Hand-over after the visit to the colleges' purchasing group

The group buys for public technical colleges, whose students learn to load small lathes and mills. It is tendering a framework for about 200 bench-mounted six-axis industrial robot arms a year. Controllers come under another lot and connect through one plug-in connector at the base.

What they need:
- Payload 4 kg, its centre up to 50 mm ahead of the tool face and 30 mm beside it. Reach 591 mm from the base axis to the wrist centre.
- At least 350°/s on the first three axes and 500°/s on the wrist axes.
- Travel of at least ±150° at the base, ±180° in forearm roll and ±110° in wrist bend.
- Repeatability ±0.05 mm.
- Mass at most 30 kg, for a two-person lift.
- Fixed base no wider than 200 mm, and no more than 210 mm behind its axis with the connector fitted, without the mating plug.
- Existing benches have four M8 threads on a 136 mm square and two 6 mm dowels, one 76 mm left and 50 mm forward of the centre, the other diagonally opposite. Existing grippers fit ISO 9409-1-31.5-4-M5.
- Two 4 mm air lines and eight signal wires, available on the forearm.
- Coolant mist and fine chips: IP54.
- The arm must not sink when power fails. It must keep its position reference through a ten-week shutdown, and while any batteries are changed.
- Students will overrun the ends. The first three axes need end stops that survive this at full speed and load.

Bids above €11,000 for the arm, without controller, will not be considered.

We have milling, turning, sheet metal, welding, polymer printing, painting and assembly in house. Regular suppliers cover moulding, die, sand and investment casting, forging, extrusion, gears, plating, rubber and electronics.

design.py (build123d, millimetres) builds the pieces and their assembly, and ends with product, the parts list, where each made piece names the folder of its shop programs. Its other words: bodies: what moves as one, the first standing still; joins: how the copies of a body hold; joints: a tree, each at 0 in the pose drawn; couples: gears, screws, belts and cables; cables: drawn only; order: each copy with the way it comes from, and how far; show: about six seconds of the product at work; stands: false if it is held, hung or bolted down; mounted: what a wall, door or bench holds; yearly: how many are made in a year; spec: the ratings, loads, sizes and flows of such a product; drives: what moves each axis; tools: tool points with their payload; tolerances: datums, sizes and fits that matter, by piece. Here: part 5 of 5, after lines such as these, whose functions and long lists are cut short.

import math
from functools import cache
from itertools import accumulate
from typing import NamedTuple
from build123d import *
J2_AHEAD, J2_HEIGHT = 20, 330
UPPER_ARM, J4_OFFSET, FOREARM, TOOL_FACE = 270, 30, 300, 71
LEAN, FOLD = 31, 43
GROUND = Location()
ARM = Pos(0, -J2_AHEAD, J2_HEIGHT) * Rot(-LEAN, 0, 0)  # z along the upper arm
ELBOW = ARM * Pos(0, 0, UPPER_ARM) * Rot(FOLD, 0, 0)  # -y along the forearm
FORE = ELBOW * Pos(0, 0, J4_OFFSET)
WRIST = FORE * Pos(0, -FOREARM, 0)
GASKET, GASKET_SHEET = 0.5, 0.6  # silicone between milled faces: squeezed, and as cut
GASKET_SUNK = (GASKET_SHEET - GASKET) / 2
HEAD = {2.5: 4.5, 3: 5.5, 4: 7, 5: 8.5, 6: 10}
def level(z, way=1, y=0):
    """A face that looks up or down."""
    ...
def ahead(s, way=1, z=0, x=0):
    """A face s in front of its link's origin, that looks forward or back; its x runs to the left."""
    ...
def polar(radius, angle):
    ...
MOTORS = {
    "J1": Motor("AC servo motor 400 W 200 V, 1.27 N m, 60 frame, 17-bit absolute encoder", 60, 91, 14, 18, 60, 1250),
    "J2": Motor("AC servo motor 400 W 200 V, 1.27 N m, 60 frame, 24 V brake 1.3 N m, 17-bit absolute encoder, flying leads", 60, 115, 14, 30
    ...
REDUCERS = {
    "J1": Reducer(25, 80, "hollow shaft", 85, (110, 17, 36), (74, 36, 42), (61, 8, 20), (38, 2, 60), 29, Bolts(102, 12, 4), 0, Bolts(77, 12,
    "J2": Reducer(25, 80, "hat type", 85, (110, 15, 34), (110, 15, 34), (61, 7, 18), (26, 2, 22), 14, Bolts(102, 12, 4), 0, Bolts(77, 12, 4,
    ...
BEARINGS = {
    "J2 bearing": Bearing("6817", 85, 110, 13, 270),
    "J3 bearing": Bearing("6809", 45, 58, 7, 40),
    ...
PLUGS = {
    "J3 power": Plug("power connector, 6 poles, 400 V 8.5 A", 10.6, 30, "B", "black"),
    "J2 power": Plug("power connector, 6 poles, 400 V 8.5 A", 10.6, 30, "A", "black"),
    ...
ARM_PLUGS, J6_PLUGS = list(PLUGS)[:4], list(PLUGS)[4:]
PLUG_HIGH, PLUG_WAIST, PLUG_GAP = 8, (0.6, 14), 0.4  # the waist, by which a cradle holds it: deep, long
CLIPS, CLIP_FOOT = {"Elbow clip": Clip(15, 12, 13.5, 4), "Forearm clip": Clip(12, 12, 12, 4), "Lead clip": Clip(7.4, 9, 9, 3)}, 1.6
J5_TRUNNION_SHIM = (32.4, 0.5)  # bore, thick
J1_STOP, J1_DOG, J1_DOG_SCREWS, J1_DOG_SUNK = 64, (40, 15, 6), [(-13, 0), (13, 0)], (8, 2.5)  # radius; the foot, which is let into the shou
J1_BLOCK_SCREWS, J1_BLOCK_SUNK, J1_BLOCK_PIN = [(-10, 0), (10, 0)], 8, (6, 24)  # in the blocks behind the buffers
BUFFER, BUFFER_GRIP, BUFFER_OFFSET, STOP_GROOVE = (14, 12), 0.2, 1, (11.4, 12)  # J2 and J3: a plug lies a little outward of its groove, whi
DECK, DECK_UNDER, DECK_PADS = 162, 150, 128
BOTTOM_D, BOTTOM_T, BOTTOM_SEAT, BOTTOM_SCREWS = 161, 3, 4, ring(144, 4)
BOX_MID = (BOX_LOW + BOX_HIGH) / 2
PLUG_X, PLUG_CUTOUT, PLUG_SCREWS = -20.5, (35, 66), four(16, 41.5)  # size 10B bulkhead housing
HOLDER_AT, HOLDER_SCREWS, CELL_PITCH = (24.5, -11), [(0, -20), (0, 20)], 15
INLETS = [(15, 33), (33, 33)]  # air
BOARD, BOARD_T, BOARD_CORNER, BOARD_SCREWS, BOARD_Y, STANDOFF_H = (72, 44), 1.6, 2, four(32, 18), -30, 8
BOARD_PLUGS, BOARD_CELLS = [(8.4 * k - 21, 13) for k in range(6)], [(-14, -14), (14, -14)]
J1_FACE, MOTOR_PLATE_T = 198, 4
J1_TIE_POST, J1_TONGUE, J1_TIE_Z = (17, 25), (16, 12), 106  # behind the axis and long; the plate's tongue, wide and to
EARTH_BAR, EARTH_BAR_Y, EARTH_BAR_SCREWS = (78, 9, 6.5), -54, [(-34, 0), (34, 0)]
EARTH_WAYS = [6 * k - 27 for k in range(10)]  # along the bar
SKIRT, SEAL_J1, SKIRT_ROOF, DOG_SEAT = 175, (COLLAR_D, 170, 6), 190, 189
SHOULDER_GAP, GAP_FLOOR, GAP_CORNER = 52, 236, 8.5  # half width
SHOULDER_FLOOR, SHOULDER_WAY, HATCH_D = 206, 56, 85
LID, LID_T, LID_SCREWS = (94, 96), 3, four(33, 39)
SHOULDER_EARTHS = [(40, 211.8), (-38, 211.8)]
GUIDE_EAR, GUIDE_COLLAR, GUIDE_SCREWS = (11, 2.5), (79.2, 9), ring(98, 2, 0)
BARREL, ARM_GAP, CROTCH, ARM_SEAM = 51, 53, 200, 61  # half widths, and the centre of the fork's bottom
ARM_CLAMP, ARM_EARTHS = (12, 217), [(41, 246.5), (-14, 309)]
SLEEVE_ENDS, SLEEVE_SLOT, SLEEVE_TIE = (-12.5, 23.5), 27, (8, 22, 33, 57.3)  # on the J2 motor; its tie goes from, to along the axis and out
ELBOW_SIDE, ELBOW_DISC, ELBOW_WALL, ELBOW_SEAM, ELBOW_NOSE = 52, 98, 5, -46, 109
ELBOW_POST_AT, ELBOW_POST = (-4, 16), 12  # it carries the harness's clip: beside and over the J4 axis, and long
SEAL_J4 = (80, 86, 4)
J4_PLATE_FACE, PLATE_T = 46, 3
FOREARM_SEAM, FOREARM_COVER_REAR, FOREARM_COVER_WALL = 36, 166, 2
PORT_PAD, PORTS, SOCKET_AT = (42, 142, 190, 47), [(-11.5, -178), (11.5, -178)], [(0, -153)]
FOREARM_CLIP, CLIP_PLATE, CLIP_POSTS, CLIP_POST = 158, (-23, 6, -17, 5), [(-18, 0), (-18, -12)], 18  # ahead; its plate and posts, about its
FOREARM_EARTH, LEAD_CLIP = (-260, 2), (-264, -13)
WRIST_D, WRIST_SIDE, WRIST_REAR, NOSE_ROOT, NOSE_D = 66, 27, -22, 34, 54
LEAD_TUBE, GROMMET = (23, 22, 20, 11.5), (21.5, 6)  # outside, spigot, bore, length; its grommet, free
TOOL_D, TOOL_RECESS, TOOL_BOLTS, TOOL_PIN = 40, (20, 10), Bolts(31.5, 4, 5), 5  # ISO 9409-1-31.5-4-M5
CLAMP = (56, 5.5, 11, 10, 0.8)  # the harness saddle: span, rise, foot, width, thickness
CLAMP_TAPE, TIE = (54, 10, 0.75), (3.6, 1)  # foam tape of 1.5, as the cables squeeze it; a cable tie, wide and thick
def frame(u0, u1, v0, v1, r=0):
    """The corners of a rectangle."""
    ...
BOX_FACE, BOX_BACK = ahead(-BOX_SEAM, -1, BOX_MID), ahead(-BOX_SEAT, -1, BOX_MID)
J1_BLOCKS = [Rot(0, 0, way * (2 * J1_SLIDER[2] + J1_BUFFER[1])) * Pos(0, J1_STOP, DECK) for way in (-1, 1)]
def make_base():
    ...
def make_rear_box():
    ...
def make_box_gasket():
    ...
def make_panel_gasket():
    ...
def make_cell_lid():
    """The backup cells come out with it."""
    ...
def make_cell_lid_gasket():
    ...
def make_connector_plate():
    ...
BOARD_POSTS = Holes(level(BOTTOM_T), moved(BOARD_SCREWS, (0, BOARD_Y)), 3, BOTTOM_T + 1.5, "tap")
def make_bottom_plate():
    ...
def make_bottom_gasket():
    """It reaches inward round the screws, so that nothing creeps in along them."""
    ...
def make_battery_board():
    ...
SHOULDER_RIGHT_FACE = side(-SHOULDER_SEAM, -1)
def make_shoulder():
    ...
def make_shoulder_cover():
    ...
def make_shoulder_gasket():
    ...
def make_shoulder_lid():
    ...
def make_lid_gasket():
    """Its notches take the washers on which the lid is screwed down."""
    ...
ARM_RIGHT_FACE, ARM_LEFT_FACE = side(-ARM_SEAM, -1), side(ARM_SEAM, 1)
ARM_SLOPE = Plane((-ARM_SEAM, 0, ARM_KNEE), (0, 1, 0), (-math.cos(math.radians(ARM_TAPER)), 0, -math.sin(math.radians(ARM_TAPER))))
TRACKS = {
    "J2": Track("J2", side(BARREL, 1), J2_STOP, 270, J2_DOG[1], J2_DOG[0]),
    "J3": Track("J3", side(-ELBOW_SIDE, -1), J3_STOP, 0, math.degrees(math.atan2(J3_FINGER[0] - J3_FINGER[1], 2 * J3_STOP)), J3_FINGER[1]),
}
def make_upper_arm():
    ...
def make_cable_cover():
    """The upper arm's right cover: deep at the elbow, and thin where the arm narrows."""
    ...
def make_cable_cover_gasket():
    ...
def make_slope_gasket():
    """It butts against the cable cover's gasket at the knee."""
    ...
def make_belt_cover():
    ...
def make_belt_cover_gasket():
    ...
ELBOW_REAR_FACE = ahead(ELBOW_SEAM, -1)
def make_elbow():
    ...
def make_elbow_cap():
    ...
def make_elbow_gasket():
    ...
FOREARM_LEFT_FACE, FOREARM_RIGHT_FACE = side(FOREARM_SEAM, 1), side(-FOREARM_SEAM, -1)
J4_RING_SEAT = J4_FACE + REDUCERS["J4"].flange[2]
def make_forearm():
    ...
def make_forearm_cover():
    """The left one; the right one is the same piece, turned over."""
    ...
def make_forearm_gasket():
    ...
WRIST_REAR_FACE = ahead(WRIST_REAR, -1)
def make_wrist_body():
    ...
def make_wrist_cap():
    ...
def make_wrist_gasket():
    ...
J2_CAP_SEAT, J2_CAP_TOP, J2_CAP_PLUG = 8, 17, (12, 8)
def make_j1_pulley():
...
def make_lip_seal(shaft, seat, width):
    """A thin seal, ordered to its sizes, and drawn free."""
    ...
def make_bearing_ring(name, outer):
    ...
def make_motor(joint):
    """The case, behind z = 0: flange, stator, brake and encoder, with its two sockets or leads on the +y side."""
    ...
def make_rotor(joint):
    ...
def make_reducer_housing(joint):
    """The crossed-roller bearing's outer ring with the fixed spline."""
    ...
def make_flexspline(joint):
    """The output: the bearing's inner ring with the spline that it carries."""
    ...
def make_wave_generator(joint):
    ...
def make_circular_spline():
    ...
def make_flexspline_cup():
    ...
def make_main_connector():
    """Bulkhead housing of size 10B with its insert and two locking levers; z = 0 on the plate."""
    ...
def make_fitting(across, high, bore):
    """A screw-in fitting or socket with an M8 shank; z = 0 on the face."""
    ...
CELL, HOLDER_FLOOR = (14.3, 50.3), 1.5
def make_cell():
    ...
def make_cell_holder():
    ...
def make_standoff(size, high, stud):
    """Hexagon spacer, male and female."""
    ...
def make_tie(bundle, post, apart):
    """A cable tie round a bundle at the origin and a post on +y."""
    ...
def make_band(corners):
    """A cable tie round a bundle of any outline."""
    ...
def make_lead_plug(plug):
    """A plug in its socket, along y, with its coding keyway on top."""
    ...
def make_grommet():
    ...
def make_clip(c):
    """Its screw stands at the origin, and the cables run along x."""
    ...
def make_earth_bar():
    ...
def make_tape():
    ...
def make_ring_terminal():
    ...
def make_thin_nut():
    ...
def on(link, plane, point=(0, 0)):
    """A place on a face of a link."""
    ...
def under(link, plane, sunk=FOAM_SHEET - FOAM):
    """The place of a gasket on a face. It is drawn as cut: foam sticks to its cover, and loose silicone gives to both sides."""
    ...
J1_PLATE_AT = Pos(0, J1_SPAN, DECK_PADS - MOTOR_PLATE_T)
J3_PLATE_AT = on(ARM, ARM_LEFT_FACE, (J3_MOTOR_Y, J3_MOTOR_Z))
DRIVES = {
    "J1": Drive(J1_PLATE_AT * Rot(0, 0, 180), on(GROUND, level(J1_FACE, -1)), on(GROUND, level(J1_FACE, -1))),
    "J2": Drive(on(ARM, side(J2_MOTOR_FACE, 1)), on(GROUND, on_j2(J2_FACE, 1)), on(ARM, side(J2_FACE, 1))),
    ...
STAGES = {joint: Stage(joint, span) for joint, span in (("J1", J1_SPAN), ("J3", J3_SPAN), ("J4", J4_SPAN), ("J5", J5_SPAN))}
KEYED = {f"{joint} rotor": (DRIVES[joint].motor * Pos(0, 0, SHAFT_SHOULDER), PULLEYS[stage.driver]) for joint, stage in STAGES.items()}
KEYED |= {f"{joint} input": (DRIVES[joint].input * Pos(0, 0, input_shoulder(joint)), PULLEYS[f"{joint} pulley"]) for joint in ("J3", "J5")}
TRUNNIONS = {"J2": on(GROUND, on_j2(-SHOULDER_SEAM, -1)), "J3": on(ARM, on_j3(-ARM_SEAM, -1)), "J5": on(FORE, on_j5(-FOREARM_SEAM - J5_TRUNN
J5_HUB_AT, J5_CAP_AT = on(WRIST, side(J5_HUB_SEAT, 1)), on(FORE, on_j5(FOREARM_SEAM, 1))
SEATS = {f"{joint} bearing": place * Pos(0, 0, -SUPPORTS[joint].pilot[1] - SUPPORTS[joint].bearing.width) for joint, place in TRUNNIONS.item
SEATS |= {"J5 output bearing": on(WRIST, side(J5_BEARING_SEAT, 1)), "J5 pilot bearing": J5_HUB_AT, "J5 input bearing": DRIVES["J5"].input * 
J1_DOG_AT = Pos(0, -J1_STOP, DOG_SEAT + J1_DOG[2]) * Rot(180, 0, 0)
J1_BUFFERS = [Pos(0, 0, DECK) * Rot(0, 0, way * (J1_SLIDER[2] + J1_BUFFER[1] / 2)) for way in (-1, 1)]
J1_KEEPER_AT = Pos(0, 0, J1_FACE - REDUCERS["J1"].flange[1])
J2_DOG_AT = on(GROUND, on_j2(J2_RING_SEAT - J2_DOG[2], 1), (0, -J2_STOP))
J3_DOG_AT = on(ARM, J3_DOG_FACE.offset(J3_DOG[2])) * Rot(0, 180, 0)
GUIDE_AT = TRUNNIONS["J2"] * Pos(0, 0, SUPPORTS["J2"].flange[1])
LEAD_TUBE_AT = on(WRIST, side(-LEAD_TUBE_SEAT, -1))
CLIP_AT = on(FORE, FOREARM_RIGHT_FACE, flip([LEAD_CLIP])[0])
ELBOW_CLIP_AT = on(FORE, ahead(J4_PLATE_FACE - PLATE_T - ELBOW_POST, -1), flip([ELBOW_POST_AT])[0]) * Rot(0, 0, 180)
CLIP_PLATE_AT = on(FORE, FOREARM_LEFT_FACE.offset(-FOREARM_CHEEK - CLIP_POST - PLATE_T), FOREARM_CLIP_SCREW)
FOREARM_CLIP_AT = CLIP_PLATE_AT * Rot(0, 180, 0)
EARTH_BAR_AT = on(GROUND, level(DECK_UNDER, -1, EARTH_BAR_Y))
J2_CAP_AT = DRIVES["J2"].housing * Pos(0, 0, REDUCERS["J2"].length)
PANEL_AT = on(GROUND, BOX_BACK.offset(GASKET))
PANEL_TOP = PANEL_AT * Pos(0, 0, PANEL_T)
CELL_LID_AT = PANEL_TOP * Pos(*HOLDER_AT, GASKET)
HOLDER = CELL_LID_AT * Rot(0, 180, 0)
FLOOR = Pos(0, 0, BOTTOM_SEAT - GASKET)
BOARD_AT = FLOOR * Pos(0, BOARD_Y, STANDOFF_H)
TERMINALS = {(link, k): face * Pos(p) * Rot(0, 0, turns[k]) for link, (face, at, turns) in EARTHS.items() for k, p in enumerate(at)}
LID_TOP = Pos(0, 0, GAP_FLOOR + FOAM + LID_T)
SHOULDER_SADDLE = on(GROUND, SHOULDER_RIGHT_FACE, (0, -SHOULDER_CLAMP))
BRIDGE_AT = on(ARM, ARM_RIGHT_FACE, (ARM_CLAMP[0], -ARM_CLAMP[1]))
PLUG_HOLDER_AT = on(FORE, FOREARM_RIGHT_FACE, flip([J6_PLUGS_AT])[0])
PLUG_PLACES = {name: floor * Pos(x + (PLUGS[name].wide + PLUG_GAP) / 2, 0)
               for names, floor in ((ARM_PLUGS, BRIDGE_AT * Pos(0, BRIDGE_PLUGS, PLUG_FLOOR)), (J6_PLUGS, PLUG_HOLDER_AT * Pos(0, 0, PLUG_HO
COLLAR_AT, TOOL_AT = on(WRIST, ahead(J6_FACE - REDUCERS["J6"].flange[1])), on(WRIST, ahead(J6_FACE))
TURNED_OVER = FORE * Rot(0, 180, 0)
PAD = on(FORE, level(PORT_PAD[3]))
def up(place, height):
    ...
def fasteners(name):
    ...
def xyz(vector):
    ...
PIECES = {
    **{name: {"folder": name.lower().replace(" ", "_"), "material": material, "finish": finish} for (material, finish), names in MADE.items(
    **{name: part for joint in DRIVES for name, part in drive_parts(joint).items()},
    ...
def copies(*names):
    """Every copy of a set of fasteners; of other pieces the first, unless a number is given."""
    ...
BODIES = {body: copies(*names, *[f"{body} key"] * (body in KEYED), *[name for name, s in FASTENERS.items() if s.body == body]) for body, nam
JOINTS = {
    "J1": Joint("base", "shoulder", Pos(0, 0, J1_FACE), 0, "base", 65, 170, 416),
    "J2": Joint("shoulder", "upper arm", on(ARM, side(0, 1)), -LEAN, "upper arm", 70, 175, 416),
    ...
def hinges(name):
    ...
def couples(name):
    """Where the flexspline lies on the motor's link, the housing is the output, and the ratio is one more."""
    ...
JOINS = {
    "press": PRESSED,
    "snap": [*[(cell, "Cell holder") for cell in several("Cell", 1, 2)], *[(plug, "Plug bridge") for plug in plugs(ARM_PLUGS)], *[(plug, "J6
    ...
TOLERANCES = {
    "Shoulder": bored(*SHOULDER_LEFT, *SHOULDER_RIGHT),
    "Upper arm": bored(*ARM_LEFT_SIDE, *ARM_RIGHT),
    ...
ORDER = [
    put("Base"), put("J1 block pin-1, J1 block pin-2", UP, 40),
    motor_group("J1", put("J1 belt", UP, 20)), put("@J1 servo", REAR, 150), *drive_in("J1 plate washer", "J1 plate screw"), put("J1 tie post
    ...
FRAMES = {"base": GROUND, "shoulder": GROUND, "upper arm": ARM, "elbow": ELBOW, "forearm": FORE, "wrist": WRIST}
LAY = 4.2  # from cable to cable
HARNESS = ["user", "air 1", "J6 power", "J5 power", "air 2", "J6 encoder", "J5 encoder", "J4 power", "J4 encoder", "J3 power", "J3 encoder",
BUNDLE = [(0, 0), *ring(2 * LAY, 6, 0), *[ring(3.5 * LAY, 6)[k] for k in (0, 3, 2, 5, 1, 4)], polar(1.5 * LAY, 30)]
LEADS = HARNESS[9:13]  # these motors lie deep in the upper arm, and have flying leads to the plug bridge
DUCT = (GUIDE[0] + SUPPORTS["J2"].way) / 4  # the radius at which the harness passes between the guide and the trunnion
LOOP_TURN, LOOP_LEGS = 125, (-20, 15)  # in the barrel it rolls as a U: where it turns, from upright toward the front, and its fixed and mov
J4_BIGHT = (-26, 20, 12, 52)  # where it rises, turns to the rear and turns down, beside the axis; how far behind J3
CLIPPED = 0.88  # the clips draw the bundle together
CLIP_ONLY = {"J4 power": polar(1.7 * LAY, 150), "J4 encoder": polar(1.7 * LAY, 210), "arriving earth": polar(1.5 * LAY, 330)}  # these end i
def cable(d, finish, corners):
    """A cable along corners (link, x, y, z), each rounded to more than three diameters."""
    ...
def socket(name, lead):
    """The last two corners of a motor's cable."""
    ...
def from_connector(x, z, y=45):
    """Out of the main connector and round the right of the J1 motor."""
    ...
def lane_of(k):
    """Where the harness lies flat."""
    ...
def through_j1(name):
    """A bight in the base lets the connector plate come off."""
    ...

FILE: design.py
def through_j2(k):
    """Over the guide's end and along its duct, round the U to the tie on the motor's sleeve, then up the neck to the plug bridge."""
    (u, v), lane, column, radius = BUNDLE[k], lane_of(k), LAY * (k % 3 - 1), 39 + 4 * (k // 3)
    fixed = lambda x, r, angle: ("shoulder", x, -J2_AHEAD - polar(r, angle)[1], J2_HEIGHT + polar(r, angle)[0])
    moving = lambda r, angle: ("upper arm", LOOP_LEGS[1] - column, -polar(r, angle)[1], polar(r, angle)[0])
    start, turn, x = -math.degrees(lane / DUCT), LOOP_TURN - math.degrees(column / radius), LOOP_LEGS[0] + column
    count = int((turn - start) / 27)
    step = (turn - start) / count
    out, wide = radius / math.cos(math.radians(step / 2)), radius / math.cos(math.radians(15))
    way = [("shoulder", -92, lane - 12, 292), fixed(-92, DUCT, start), fixed(x, DUCT, start), *[fixed(x, out, start + step * i) for i in range(1, count + 1)]]
    way += [moving(out, turn + LEAN), *[moving(wide, angle) for angle in (122, 91, 60, 30)], ("upper arm", u - 12, 0.85 * v - 12.6, 82), ("upper arm", u - 28, 0.85 * v - 12.6, 118)]
    way += [("upper arm", -43, v / 2 - 5, 133), ("upper arm", -52, 8 + lane * 0.5, 150)]
    return way + [("upper arm", -ARM_SEAM - 2.8, 14 + 0.8 * lane, 166), ("upper arm", -ARM_SEAM - 2.8, ARM_CLAMP[0] + lane, 190)]


def at_link(link, place, point):
    return (link, *(FRAMES[link].inverse() * place * Pos(point)).position)


def at_plug(name, end):
    """An end of one of the plugs: 1 is the lower, which takes the motor's lead, and -1 the upper."""
    return at_link("upper arm" if name in ARM_PLUGS else "forearm", PLUG_PLACES[name], (0, end * PLUGS[name].long / 2, PLUG_HIGH / 2))


def flying_lead(name):
    k = LEADS.index(name)
    x, y = LAY * (k % 2) - 2, LAY * (k // 2) - 16
    start = socket(name, 15.5)[::-1] + [("upper arm", -32, -14, 138 - 6 * k)] if "J3" in name else socket(name, 30)[::-1] + [("upper arm", x, y, 80), ("upper arm", x - 8, y, 112), ("upper arm", -32, y, 127)]
    _, _, across, _ = at_plug(name, 1)
    return start + [("upper arm", -52, across * 0.8 + 2, 142 + 3 * (k == 0)), ("upper arm", -69.5, across, 163), at_plug(name, 1)]


def through_j3(k):
    """From the plug bridge through the trunnion into the elbow."""
    lane = lane_of(k) * (0.4 if HARNESS[k] == "earth" else 1)
    return [("upper arm", -74, 6 + lane, 243), ("upper arm", -74, lane, UPPER_ARM), ("elbow", -29.5, lane * 0.7, 0)]


def through_j4(name, end=177):
    """Up the elbow's right wall, across through its clip, to the rear, down to the J4 axis, and along it through the forearm's clip. Each cable keeps its place in the bundle."""
    (rise, turn, fall, rear), clip = J4_BIGHT, CLIPS["Elbow clip"]
    _, _, y, z = at_link("elbow", ELBOW_CLIP_AT, (0, clip.reach, clip.rise))
    middle = [Vector(p) for p in ((0, -end, J4_OFFSET), (0, rear, J4_OFFSET), (fall, rear, z), (turn, y, z), (rise, y, z), (rise, 0, 0))]
    ways = [(b - a).normalized() for a, b in zip(middle, middle[1:])]
    u, v = (CLIPPED * c for c in CLIP_ONLY.get(name) or BUNDLE[HARNESS.index(name)])
    aside, corners = Vector(u, 0, v), [("forearm", u, -end, v)]
    for p, a, b in zip(middle[1:], ways, ways[1:]):
        mitre = aside - a * (aside.dot(b) / (1 + a.dot(b)))
        corners.append(("elbow", *(p + mitre)))
        aside = mitre - b * mitre.dot(b)
    return corners[::-1]


def j6_lead(name):
    """From its plug to the clip on the cheek; from there a flat spiral winds in to the grommet, which turns with the wrist."""
    way, (_, _, plug, _) = 1 if "power" in name else -1, at_plug(name, 1)
    z, clip = LEAD_CLIP[1] - CLIPS["Lead clip"].reach, -FOREARM_SEAM - CLIPS["Lead clip"].rise - 1.8 * way
    *_, (_, _, _, start) = socket(name, 0)
    x = -46.8 - 1.8 * way
    outer = [("forearm", x, y - FOREARM, up) for y, up in ((-12, z), (-22, 0), (-12, 19))]
    inner = [("wrist", x, y, up) for y, up in ((10, 21), (28.3, 13), (28.3, start - 5), (16.6, start - 16.6))]
    return [at_plug(name, 1), ("forearm", clip, plug, z), ("forearm", clip, LEAD_CLIP[0] - 10, z), *outer, *inner] + socket(name, -x - 19)


def route(name):
    k = HARNESS.index(name)
    lane, joint = ARM_CLAMP[0] + lane_of(k), name[:2]
    way = through_j1(name) + through_j2(k)
    if name in LEADS:
        _, _, across, _ = at_plug(name, -1)
        return way + [("upper arm", -ARM_SEAM - 2.8, lane, 236), ("upper arm", -75, across, 236), at_plug(name, -1)]
    way += [("upper arm", -ARM_SEAM - 2.8, lane, 227), *through_j3(k)]
    if joint == "J4":
        _, x, y, _ = socket(name, 0)[0]
        beside, low = (14, 29) if x > 0 else (19, 19)
        return way + through_j4(name)[:2] + [("elbow", beside, y, 50), ("elbow", beside, y, low)] + socket(name, 13)
    if joint == "J5":
        return way + through_j4(name, 168) + socket(name, 7)
    if joint == "J6":
        _, x, y, z = at_plug(name, -1)
        over = z + 16 - 4 * J6_PLUGS.index(name)
        return way + through_j4(name) + [("forearm", x, -182, over), ("forearm", x, y, over), at_plug(name, -1)]
    x, y = SOCKET_AT[0] if name == "user" else PORTS[k == 1]
    return way + through_j4(name, 178) + [("forearm", 0, -178, 24)] * (name == "user") + [("forearm", x, y, 24), ("forearm", x, y, PORT_PAD[3] - 9)]


def terminal(link, lead, k=0):
    """The last two corners of an earth wire."""
    return [at_link(link, TERMINALS[link, k], (0, 14 + out, 3)) for out in (lead, 0)]


def onward(link):
    return terminal(link, 10, 1)[::-1]


def at_bar(way, low):
    """Up into a way of the earth bar."""
    x, z = EARTH_WAYS[way], DECK_UNDER - EARTH_BAR[2] / 2
    return [("base", x, EARTH_BAR_Y + 15, low), ("base", x, EARTH_BAR_Y + 15, z), ("base", x, EARTH_BAR_Y, z)]


def earth_wires():
    """The connector's earth lands on the bar. From there one wire bonds the base, and one goes across each joint up to the forearm."""
    k, low = HARNESS.index("earth"), SHOULDER_EARTHS[0][1]
    return [
        from_connector(-29, 106, -15) + at_bar(1, 106),
        terminal("base", 10)[::-1] + [("base", -50, -30, 125), *at_bar(0, 125)],
        at_bar(2, 91.2)[::-1] + [("base", -2 * LAY, 0, 91.2), ("shoulder", -2 * LAY, 0, low), ("shoulder", -44, 16, low), *terminal("shoulder", 10)],
        onward("shoulder") + [("shoulder", -73, -20, 246), *through_j2(k), *terminal("upper arm", 20)],
        onward("upper arm") + through_j3(k)[1:] + through_j4("arriving earth")[:2] + [("elbow", 26, 15, 52), ("elbow", 26, 34, 34), *terminal("elbow", 10)],
        onward("elbow") + [("elbow", -24, -8, 34), *through_j4("earth", 174), ("forearm", -20, -178, 24), ("forearm", -38.5, -190, 24), *terminal("forearm", 8)],
    ]


BOARD_TOP, EARTH_WIRE = BOTTOM_SEAT - GASKET + STANDOFF_H + BOARD_T, "#9acd32 rubber"
CELL_LEADS = [(HOLDER_AT[0] + way * CELL_PITCH / 2, BOX_MID - HOLDER_AT[1] - CELL[1] / 2 - 1.3) for way in (-1, 1)]
size_of = lambda name: 4 if "air" in name or name in ("J2 power", "J3 power") else 3.5
# Each black cable is a bundle of greased FEP cores in a braid, and ends in a keyed plug, of one kind for power and another for encoders; those that sit on the motors are not drawn
CABLES = [
    *[cable(size_of(name), "blue plastic" if "air" in name else "black rubber", route(name)) for name in HARNESS[:-1]],
    *[cable(size_of(name), "black rubber", flying_lead(name)) for name in LEADS],
    *[cable(size_of(name), "black rubber", j6_lead(name)) for name in J6_PLUGS],
    *[cable(4, "black rubber", from_connector(x, 100) + [("base", x, 18, 80)] + socket(name, 28)) for name, x in (("J1 power", -24), ("J1 encoder", -29))],
    *[cable(2.4, EARTH_WIRE, corners) for corners in earth_wires()],
    # The six motors' earth cores leave their cables behind the connector, and each has a way of its own on the earth bar
    *[cable(1.6, EARTH_WIRE, from_connector(-31 + 2 * k, 116, -14 + k) + at_bar(3 + k, 116)) for k in range(len(MOTORS))],
    # The backup pairs leave the encoder cables just behind the connector, and take none of its poles; they are drawn to end there
    *[cable(1.6, "red rubber", from_connector(-21 - 2 * k, 112, 40) + [("base", x - 12, BOARD_Y + y + 24, 42), ("base", x, BOARD_Y + y, 32), ("base", x, BOARD_Y + y, BOARD_TOP)]) for k, (x, y) in enumerate(BOARD_PLUGS)],
    # The cells' leads hang in a loop, which lets their lid come 70 out
    *[cable(1.6, "red rubber", [("base", u, 133, z), ("base", u, 118, z), ("base", u, 118, 125), ("base", 43 + k, 118, 125), ("base", 43 + k, 118, 68), ("base", 42 + k, 20, 48),
                                ("base", x, BOARD_Y + y, 36), ("base", x, BOARD_Y + y, BOARD_TOP)]) for k, ((u, z), (x, y)) in enumerate(zip(CELL_LEADS, BOARD_CELLS))],
]


if __name__ == "__main__":
    j1, j2, j3, j4, j5, j6 = DRIVES.values()
    j1_stop_block, buffer, tape = make_j1_stop_block(), rod(BUFFER[0], -BUFFER[1], 0), make_tape()
    lead_plug = lambda name: PLUG_PLACES[name] * make_lead_plug(PLUGS[name])
    key = lambda shaft: up(KEYED[shaft][0], shaft_length(KEYED[shaft][1])) * make_key(KEYED[shaft][1])
    race = lambda name, outer: SEATS[name] * make_bearing_ring(name, outer)
    forearm_cover, forearm_gasket, cell, standoff, air_fitting = make_forearm_cover(), make_forearm_gasket(), make_cell(), make_standoff(3, STANDOFF_H, BOTTOM_T), make_fitting(13, 14, 4)
    assembly = Compound(children=[
        GROUND * make_base(),  # Base-1
        under(GROUND, BOX_FACE, GASKET_SUNK) * make_box_gasket(),  # Box gasket-1
        GROUND * make_rear_box(),  # Rear box-1
        *fasteners("Rear box screw"),  # Rear box screw
        under(GROUND, BOX_BACK, GASKET_SUNK) * make_panel_gasket(),  # Panel gasket-1
        PANEL_AT * make_connector_plate(),  # Connector plate-1
        *fasteners("Connector plate screw"),  # Connector plate screw
        PANEL_TOP * Pos(PLUG_X, 0) * make_main_connector(),  # Main connector-1
        *fasteners("Connector screw"),  # Connector screw
        *[PANEL_TOP * Pos(p) * air_fitting for p in INLETS],  # Air inlet
        *[PANEL_AT * Pos(*p, -4) * make_thin_nut() for p in INLETS],  # Air inlet nut
        up(CELL_LID_AT, -GASKET - GASKET_SUNK) * make_cell_lid_gasket(),  # Cell lid gasket-1
        CELL_LID_AT * make_cell_lid(),  # Cell lid-1
        *fasteners("Cell lid screw"),  # Cell lid screw
        HOLDER * make_cell_holder(),  # Cell holder-1
        *fasteners("Cell holder screw"),  # Cell holder screw
        *[on(HOLDER, ahead(-CELL[1] / 2, 1, CELL[0] / 2 + 2, way * CELL_PITCH / 2)) * cell for way in (-1, 1)],  # Cell
        up(FLOOR, -GASKET_SUNK) * make_bottom_gasket(),  # Bottom gasket-1
        up(FLOOR, -BOTTOM_T) * make_bottom_plate(),  # Bottom plate-1
        *fasteners("Bottom plate screw"),  # Bottom plate screw
        *[FLOOR * Pos(p) * standoff for p in BOARD_POSTS.at],  # Standoff
        BOARD_AT * make_battery_board(),  # Battery board-1
        *fasteners("Board screw"),  # Board screw
        *[place * make_ring(4.3, 8, 0.8) for place in TERMINALS.values()],  # Earth washer
        *[up(place, 0.8) * make_ring_terminal() for place in TERMINALS.values()],  # Earth terminal
        *fasteners("Base earth screw"),  # Base earth screw
        *fasteners("Shoulder earth screw"),  # Shoulder earth screw
        *fasteners("Upper arm earth screw"),  # Upper arm earth screw
        *fasteners("Elbow earth screw"),  # Elbow earth screw
        *fasteners("Forearm earth screw"),  # Forearm earth screw
        EARTH_BAR_AT * make_earth_bar(),  # Earth bar-1
        *fasteners("Earth bar screw"),  # Earth bar screw
        j1.housing * make_reducer_housing("J1"),  # J1 reducer-1
        j1.output * make_flexspline("J1"),  # J1 flexspline-1
        j1.input * make_wave_generator("J1"),  # J1 wave generator-1
        *fasteners("J1 ring screw"),  # J1 ring screw
        STAGES["J1"].driven_at * make_j1_pulley(),  # J1 pulley-1
        *fasteners("J1 pulley thread-lock screw"),  # J1 pulley thread-lock screw

        j1.motor * make_motor("J1"),  # J1 motor-1
        j1.motor * make_rotor("J1"),  # J1 rotor-1
        J1_PLATE_AT * make_j1_motor_plate(),  # J1 motor plate-1
        *fasteners("J1 motor screw"),  # J1 motor screw
        *fasteners("J1 plate washer"),  # J1 plate washer
        *fasteners("J1 plate screw"),  # J1 plate screw
        STAGES["J1"].driver_at * make_j1_motor_pulley(),  # J1 motor pulley-1
        key("J1 rotor"),  # J1 rotor key-1
        *fasteners("J1 rotor end washer"),  # J1 rotor end washer
        *fasteners("J1 rotor thread-lock screw"),  # J1 rotor thread-lock screw
        STAGES["J1"].belt(),  # J1 belt-1
        on(GROUND, level(DECK_PADS - MOTOR_PLATE_T, -1, J1_TIE_POST[0])) * make_standoff(4, J1_TIE_POST[1], MOTOR_PLATE_T),  # J1 tie post-1
        Pos(0, 0, J1_TIE_Z) * make_tie(4.6 * LAY, HEAD[4] / math.cos(math.pi / 6), J1_TIE_POST[0]),  # J1 cable tie-1
        Pos(0, J1_STOP, DECK) * make_j1_stop_slider(),  # J1 stop slider-1
        *[place * make_j1_buffer() for place in J1_BUFFERS],  # J1 buffer
        *[place * j1_stop_block for place in J1_BLOCKS],  # J1 stop block
        *[up(place, DECK_UNDER - DECK) * make_dowel(*J1_BLOCK_PIN) for place in J1_BLOCKS],  # J1 block pin
        *fasteners("Left block screw"),  # Left block screw
        *fasteners("Right block screw"),  # Right block screw
        J1_KEEPER_AT * make_j1_buffer_keeper(),  # J1 buffer keeper-1
        J1_DOG_AT * make_j1_stop_dog(),  # J1 stop dog-1
        *fasteners("Shoulder dog screw"),  # Shoulder dog screw
        GROUND * make_shoulder(),  # Shoulder-1
        Pos(0, 0, SKIRT + 1) * make_lip_seal(*SEAL_J1),  # J1 seal-1
        *fasteners("J1 output screw"),  # J1 output screw
        Pos(0, 0, SHOULDER_FLOOR) * make_j1_cable_tube(),  # J1 cable tube-1
        *fasteners("J1 tube screw"),  # J1 tube screw
        under(GROUND, level(GAP_FLOOR)) * make_lid_gasket(),  # Lid gasket-1
        up(LID_TOP, -LID_T) * make_shoulder_lid(),  # Shoulder lid-1
        *fasteners("Lid washer"),  # Lid washer
        *fasteners("Lid screw"),  # Lid screw
        j2.housing * make_reducer_housing("J2"),  # J2 reducer-1
        j2.output * make_flexspline("J2"),  # J2 flexspline-1
        j2.input * make_wave_generator("J2"),  # J2 wave generator-1
        *fasteners("J2 shaft thread-lock screw"),  # J2 shaft thread-lock screw
        up(J2_CAP_AT, 0.75) * make_o_ring(86, 2),  # J2 cap O-ring-1
        J2_CAP_AT * make_j2_cap(),  # J2 cap-1
        up(J2_CAP_AT, J2_CAP_TOP) * make_screw_plug(),  # J2 cap plug-1
        *fasteners("J2 ring screw"),  # J2 ring screw
        TRUNNIONS["J2"] * make_j2_trunnion(),  # J2 trunnion-1
        *fasteners("J2 trunnion screw"),  # J2 trunnion screw
        race("J2 bearing", False),  # J2 bearing inner ring-1
        race("J2 bearing", True),  # J2 bearing outer ring-1
        J2_DOG_AT * make_j2_stop_dog(),  # J2 stop dog-1
        *[on(ARM, seat) * buffer for seat in TRACKS["J2"].seats],  # J2 buffer
        GUIDE_AT * make_j2_harness_guide(),  # J2 harness guide-1
        *fasteners("Guide screw"),  # Guide screw
        up(GUIDE_AT, GUIDE_COLLAR[1] - TIE[0] - 0.6) * make_ring(GUIDE_COLLAR[0], GUIDE_COLLAR[0] + 2 * TIE[1], TIE[0]),  # J2 guide cable tie-1
        SHOULDER_SADDLE * make_harness_saddle(),  # Harness saddle-1
        *fasteners("Shoulder saddle screw"),  # Shoulder saddle screw
        under(GROUND, SHOULDER_RIGHT_FACE) * make_shoulder_gasket(),  # Shoulder gasket-1
        GROUND * make_shoulder_cover(),  # Shoulder cover-1
        *fasteners("Shoulder cover screw"),  # Shoulder cover screw
        ARM * make_upper_arm(),  # Upper arm-1
        *fasteners("J2 output screw"),  # J2 output screw
        up(j2.output, -0.6) * make_o_ring(50, 1.5),  # J2 output O-ring-1
        up(j2.motor, 0.6) * make_o_ring(50, 1.5),  # J2 motor O-ring-1
        j2.motor * make_motor("J2"),  # J2 motor-1
        j2.motor * make_rotor("J2"),  # J2 rotor-1
        *fasteners("J2 motor screw"),  # J2 motor screw
        j2.motor * make_j2_motor_sleeve(),  # J2 motor sleeve-1
        ARM * Rot(135, 0, 0) * Pos(0, 0, -TIE[0] / 2) * make_band(frame(*SLEEVE_TIE)),  # J2 loop cable tie-1
        j3.housing * make_reducer_housing("J3"),  # J3 reducer-1
        j3.output * make_flexspline("J3"),  # J3 flexspline-1
        j3.input * make_wave_generator("J3"),  # J3 wave generator-1
        *fasteners("J3 ring thread-lock screw"),  # J3 ring thread-lock screw
        STAGES["J3"].driven_at * make_j3_pulley(),  # J3 pulley-1
        key("J3 input"),  # J3 input key-1
        *fasteners("J3 input end washer"),  # J3 input end washer
        *fasteners("J3 input thread-lock screw"),  # J3 input thread-lock screw
        j3.motor * make_motor("J3"),  # J3 motor-1
        j3.motor * make_rotor("J3"),  # J3 rotor-1
        J3_PLATE_AT * make_j3_motor_plate(),  # J3 motor plate-1
        *fasteners("J3 motor screw"),  # J3 motor screw
        *fasteners("J3 plate washer"),  # J3 plate washer
        *fasteners("J3 plate screw"),  # J3 plate screw
        STAGES["J3"].driver_at * make_j3_motor_pulley(),  # J3 motor pulley-1
        key("J3 rotor"),  # J3 rotor key-1
        *fasteners("J3 rotor end washer"),  # J3 rotor end washer
        *fasteners("J3 rotor thread-lock screw"),  # J3 rotor thread-lock screw
        STAGES["J3"].belt(),  # J3 belt-1
        TRUNNIONS["J3"] * make_j3_trunnion(),  # J3 trunnion-1
        *fasteners("J3 trunnion screw"),  # J3 trunnion screw
        race("J3 bearing", False),  # J3 bearing inner ring-1
        race("J3 bearing", True),  # J3 bearing outer ring-1
        J3_DOG_AT * make_j3_stop_dog(),  # J3 stop dog-1
        *fasteners("J3 dog screw"),  # J3 dog screw
        *[on(ELBOW, seat) * buffer for seat in TRACKS["J3"].seats],  # J3 buffer
        BRIDGE_AT * make_plug_bridge(),  # Plug bridge-1
        lead_plug("J2 power"),  # J2 power plug-1
        lead_plug("J2 encoder"),  # J2 encoder plug-1
        lead_plug("J3 power"),  # J3 power plug-1
        lead_plug("J3 encoder"),  # J3 encoder plug-1
        *[up(place, z) * tape for place in (SHOULDER_SADDLE, BRIDGE_AT) for z in (0, CLAMP[1] - CLAMP_TAPE[2])],  # Saddle tape
        *fasteners("Bridge screw"),  # Bridge screw
        under(ARM, ARM_RIGHT_FACE) * make_cable_cover_gasket(),  # Cable cover gasket-1
        under(ARM, ARM_SLOPE) * make_slope_gasket(),  # Slope gasket-1
        ARM * make_cable_cover(),  # Cable cover-1
        *fasteners("Cable cover screw"),  # Cable cover screw
        *fasteners("Cable cover knee screw"),  # Cable cover knee screw
        *fasteners("Cable cover low screw"),  # Cable cover low screw
        under(ARM, ARM_LEFT_FACE) * make_belt_cover_gasket(),  # Belt cover gasket-1
        ARM * make_belt_cover(),  # Belt cover-1
        *fasteners("Belt cover screw"),  # Belt cover screw
        ELBOW * make_elbow(),  # Elbow-1
        *fasteners("J3 output screw"),  # J3 output screw
        on(FORE, ahead(ELBOW_NOSE - SEAL_J4[2])) * make_lip_seal(*SEAL_J4),  # J4 seal-1
        j4.housing * make_reducer_housing("J4"),  # J4 reducer-1
        j4.output * make_flexspline("J4"),  # J4 flexspline-1
        j4.input * make_wave_generator("J4"),  # J4 wave generator-1
        *fasteners("J4 output screw"),  # J4 output screw
        STAGES["J4"].driven_at * make_j4_pulley(),  # J4 pulley-1
        *fasteners("J4 pulley thread-lock screw A"),  # J4 pulley thread-lock screw A
        *fasteners("J4 pulley thread-lock screw B"),  # J4 pulley thread-lock screw B
        *fasteners("J4 pulley thread-lock screw C"),  # J4 pulley thread-lock screw C
        j4.motor * make_motor("J4"),  # J4 motor-1
        j4.motor * make_rotor("J4"),  # J4 rotor-1
        j4.motor * make_j4_motor_plate(),  # J4 motor plate-1
        *fasteners("J4 motor screw"),  # J4 motor screw
        *fasteners("J4 plate washer"),  # J4 plate washer
        *fasteners("J4 plate screw"),  # J4 plate screw
        STAGES["J4"].driver_at * make_j4_motor_pulley(),  # J4 motor pulley-1
        key("J4 rotor"),  # J4 rotor key-1
        *fasteners("J4 rotor end washer"),  # J4 rotor end washer
        *fasteners("J4 rotor thread-lock screw"),  # J4 rotor thread-lock screw
        STAGES["J4"].belt(),  # J4 belt-1
        up(ELBOW_CLIP_AT, -ELBOW_POST) * make_standoff(4, ELBOW_POST, PLATE_T),  # Elbow clip post-1
        ELBOW_CLIP_AT * make_clip(CLIPS["Elbow clip"]),  # Elbow clip-1
        *fasteners("Elbow clip screw"),  # Elbow clip screw
        under(ELBOW, ELBOW_REAR_FACE) * make_elbow_gasket(),  # Elbow gasket-1
        ELBOW * make_elbow_cap(),  # Elbow cap-1
        *fasteners("Elbow cap screw"),  # Elbow cap screw
        FORE * make_forearm(),  # Forearm-1
        on(FORE, ahead(J4_RING_SEAT)) * make_j4_cable_tube(),  # J4 cable tube-1
        CLIP_PLATE_AT * make_clip_plate(),  # Clip plate-1
        *[CLIP_PLATE_AT * Pos(*p, PLATE_T) * make_standoff(4, CLIP_POST, PLATE_T) for p in CLIP_POSTS],  # Forearm clip post
        *fasteners("Clip post screw"),  # Clip post screw
        FOREARM_CLIP_AT * make_clip(CLIPS["Forearm clip"]),  # Forearm clip-1
        *fasteners("Forearm clip screw"),  # Forearm clip screw
        *fasteners("J4 ring screw"),  # J4 ring screw
        *[PAD * Pos(p) * air_fitting for p in PORTS],  # Air outlet
        PAD * Pos(SOCKET_AT[0]) * make_fitting(10, 3, 6),  # User socket-1
        j5.housing * make_circular_spline(),  # J5 reducer-1
        j5.output * make_flexspline_cup(),  # J5 flexspline-1
        j5.input * make_wave_generator("J5"),  # J5 wave generator-1
        J5_HUB_AT * make_j5_hub(),  # J5 hub-1
        up(j5.output, REDUCERS["J5"].tapped) * make_j5_clamp_ring(),  # J5 clamp ring-1
        up(SEATS["J5 output bearing"], BEARINGS["J5 output bearing"].width) * make_j5_shim(),  # J5 shim-1
        J5_CAP_AT * make_j5_cap(),  # J5 cap-1
        *fasteners("J5 spline thread-lock screw"),  # J5 spline thread-lock screw
        *fasteners("J5 cap screw"),  # J5 cap screw
        race("J5 output bearing", False),  # J5 output bearing inner ring-1
        race("J5 output bearing", True),  # J5 output bearing outer ring-1
        race("J5 pilot bearing", False),  # J5 pilot bearing inner ring-1
        race("J5 pilot bearing", True),  # J5 pilot bearing outer ring-1
        race("J5 input bearing", False),  # J5 input bearing inner ring-1
        race("J5 input bearing", True),  # J5 input bearing outer ring-1
        STAGES["J5"].driven_at * make_j5_pulley(),  # J5 pulley-1
        key("J5 input"),  # J5 input key-1
        *fasteners("J5 input end washer"),  # J5 input end washer
        *fasteners("J5 input thread-lock screw"),  # J5 input thread-lock screw
        j5.motor * make_motor("J5"),  # J5 motor-1
        j5.motor * make_rotor("J5"),  # J5 rotor-1
        j5.motor * make_j5_motor_plate(),  # J5 motor plate-1
        *fasteners("J5 motor screw"),  # J5 motor screw
        *fasteners("J5 plate washer"),  # J5 plate washer
        *fasteners("J5 plate screw"),  # J5 plate screw
        STAGES["J5"].driver_at * make_j5_motor_pulley(),  # J5 motor pulley-1
        key("J5 rotor"),  # J5 rotor key-1
        *fasteners("J5 rotor end washer"),  # J5 rotor end washer
        *fasteners("J5 rotor thread-lock screw"),  # J5 rotor thread-lock screw
        STAGES["J5"].belt(),  # J5 belt-1
        up(TRUNNIONS["J5"], -J5_TRUNNION_SHIM[1]) * make_j5_trunnion_shim(),  # J5 trunnion shim-1
        TRUNNIONS["J5"] * make_j5_trunnion(),  # J5 trunnion-1
        *fasteners("J5 trunnion screw"),  # J5 trunnion screw
        race("J5 bearing", False),  # J5 bearing inner ring-1
        race("J5 bearing", True),  # J5 bearing outer ring-1
        LEAD_TUBE_AT * make_j6_lead_tube(),  # J6 lead tube-1
        up(LEAD_TUBE_AT, LEAD_TUBE[3] - GROMMET[1] - 0.5) * Rot(0, 0, 90) * make_grommet(),  # Lead grommet-1
        PLUG_HOLDER_AT * make_j6_plug_holder(),  # J6 plug holder-1
        *fasteners("Plug holder screw"),  # Plug holder screw
        lead_plug("J6 power"),  # J6 power plug-1
        lead_plug("J6 encoder"),  # J6 encoder plug-1
        CLIP_AT * make_clip(CLIPS["Lead clip"]),  # Lead clip-1
        *fasteners("Lead clip screw"),  # Lead clip screw
        *[under(link, FOREARM_LEFT_FACE) * forearm_gasket for link in (FORE, TURNED_OVER)],  # Forearm gasket
        *[link * forearm_cover for link in (FORE, TURNED_OVER)],  # Forearm cover
        *fasteners("Left cover screw"),  # Left cover screw
        *fasteners("Right cover screw"),  # Right cover screw
        *fasteners("Left tip screw"),  # Left tip screw
        *fasteners("Right tip screw"),  # Right tip screw
        WRIST * make_wrist_body(),  # Wrist body-1
        *fasteners("J5 output thread-lock screw"),  # J5 output thread-lock screw
        on(WRIST, ahead(NOSE_ROOT)) * make_wrist_nose(),  # Wrist nose-1
        *fasteners("Nose screw"),  # Nose screw
        j6.motor * make_motor("J6"),  # J6 motor-1
        j6.motor * make_rotor("J6"),  # J6 rotor-1
        *fasteners("J6 motor screw"),  # J6 motor screw
        j6.housing * make_reducer_housing("J6"),  # J6 reducer-1
        j6.output * make_flexspline("J6"),  # J6 flexspline-1
        j6.input * make_wave_generator("J6"),  # J6 wave generator-1
        *fasteners("J6 shaft thread-lock screw"),  # J6 shaft thread-lock screw
        COLLAR_AT * make_collar(),  # Collar-1
        *fasteners("Collar screw"),  # Collar screw
        TOOL_AT * make_tool_flange(),  # Tool flange-1
        *fasteners("Flange thread-lock screw"),  # Flange thread-lock screw
        under(WRIST, WRIST_REAR_FACE) * make_wrist_gasket(),  # Wrist gasket-1
        on(WRIST, WRIST_REAR_FACE) * make_wrist_cap(),  # Wrist cap-1
        *fasteners("Wrist cap screw"),  # Wrist cap screw
    ])

product = {
    "name": "Six-axis industrial robot arm",
    "yearly": 200,
    "pieces": PIECES,
    "bodies": BODIES,
    "joins": [[*copies(*pair), kind] for kind, pairs in JOINS.items() for pair in pairs],
    "joints": [h for name in JOINTS for h in hinges(name)],
    "couples": [c for name in JOINTS for c in couples(name)],
    "drives": [{"joint": name, "by": copies(f"{name} motor", f"{name} rotor"), "rated": j.rated, "peak": j.peak, "speed": j.speed, "brake": "brake" in MOTORS[name].label} for name, j in JOINTS.items()],
    "tools": [{"on": "Tool flange-1", "at": xyz(on(WRIST, ahead(TOOL_FACE)).position), "payload_kg": 4}],
    # Supply rails; all but the backup come from the controller, through the main connector (18 phases, 4 brakes and their return; 12 data, 2 supply and 8 user poles):
    #   motor bus 310 V DC, as three phases and earth from one servo driver for each axis; peak 8.4 A at J1 and J2, 4.8 A at J3, 3.3 A at J4 to J6 (power cables, 0.5 and 0.3 mm2)
    #   brakes 24 V, 0.3 A each at J2 to J5, from the drivers' brake outputs (a pair in each power cable)
    #   encoders 5 V, 0.1 A each, with their data pair to the drivers' encoder inputs (encoder cables)
    #   encoder backup 3.6 V, 0.4 mA, from the two cells, each through its own diode on the battery board (a pair in each encoder cable)
    #   user circuits 24 V, 1.5 A, from the controller's inputs and outputs to the forearm's socket (user cable)
    #   earth, 1.5 mm2, from the connector to the earth bar, and on to the base, shoulder, upper arm, elbow and forearm, one wire to each way or screw; the motors' earth cores land on the bar, and the wrist has it from the J6 motor's frame
    # The stop buttons on the controller and pendant give a stop of category 1: the drivers brake every axis, then the motor bus and the brake supply open.
    "cables": CABLES,
    "order": ORDER,
    "show": [
        {"move": {"J1": -60, "J2": 70, "J3": -25, "J5": 33}, "seconds": 1.2},
        {"move": {"J2": 88, "J3": -33, "J5": 23, "J6": 90}, "seconds": 0.7},
        {"move": {"J2": 45, "J3": -30, "J5": 63}, "seconds": 0.7},
        {"move": {"J1": 115, "J2": 60, "J3": -60, "J4": 90, "J5": -60, "J6": -180}, "seconds": 1.6},
        {"move": {"J2": 80, "J3": -55, "J4": 0, "J5": 53, "J6": -270}, "seconds": 0.9},
        {"move": {name: 0 for name in JOINTS}, "seconds": 1.4},
    ],
    "stands": False,
    "mounted": ["Base-1"],
    "tolerances": TOLERANCES,
    "spec": {"grams": 26000, "mates": [["Tool flange-1", f"PCD {TOOL_BOLTS.circle}"]]},
}
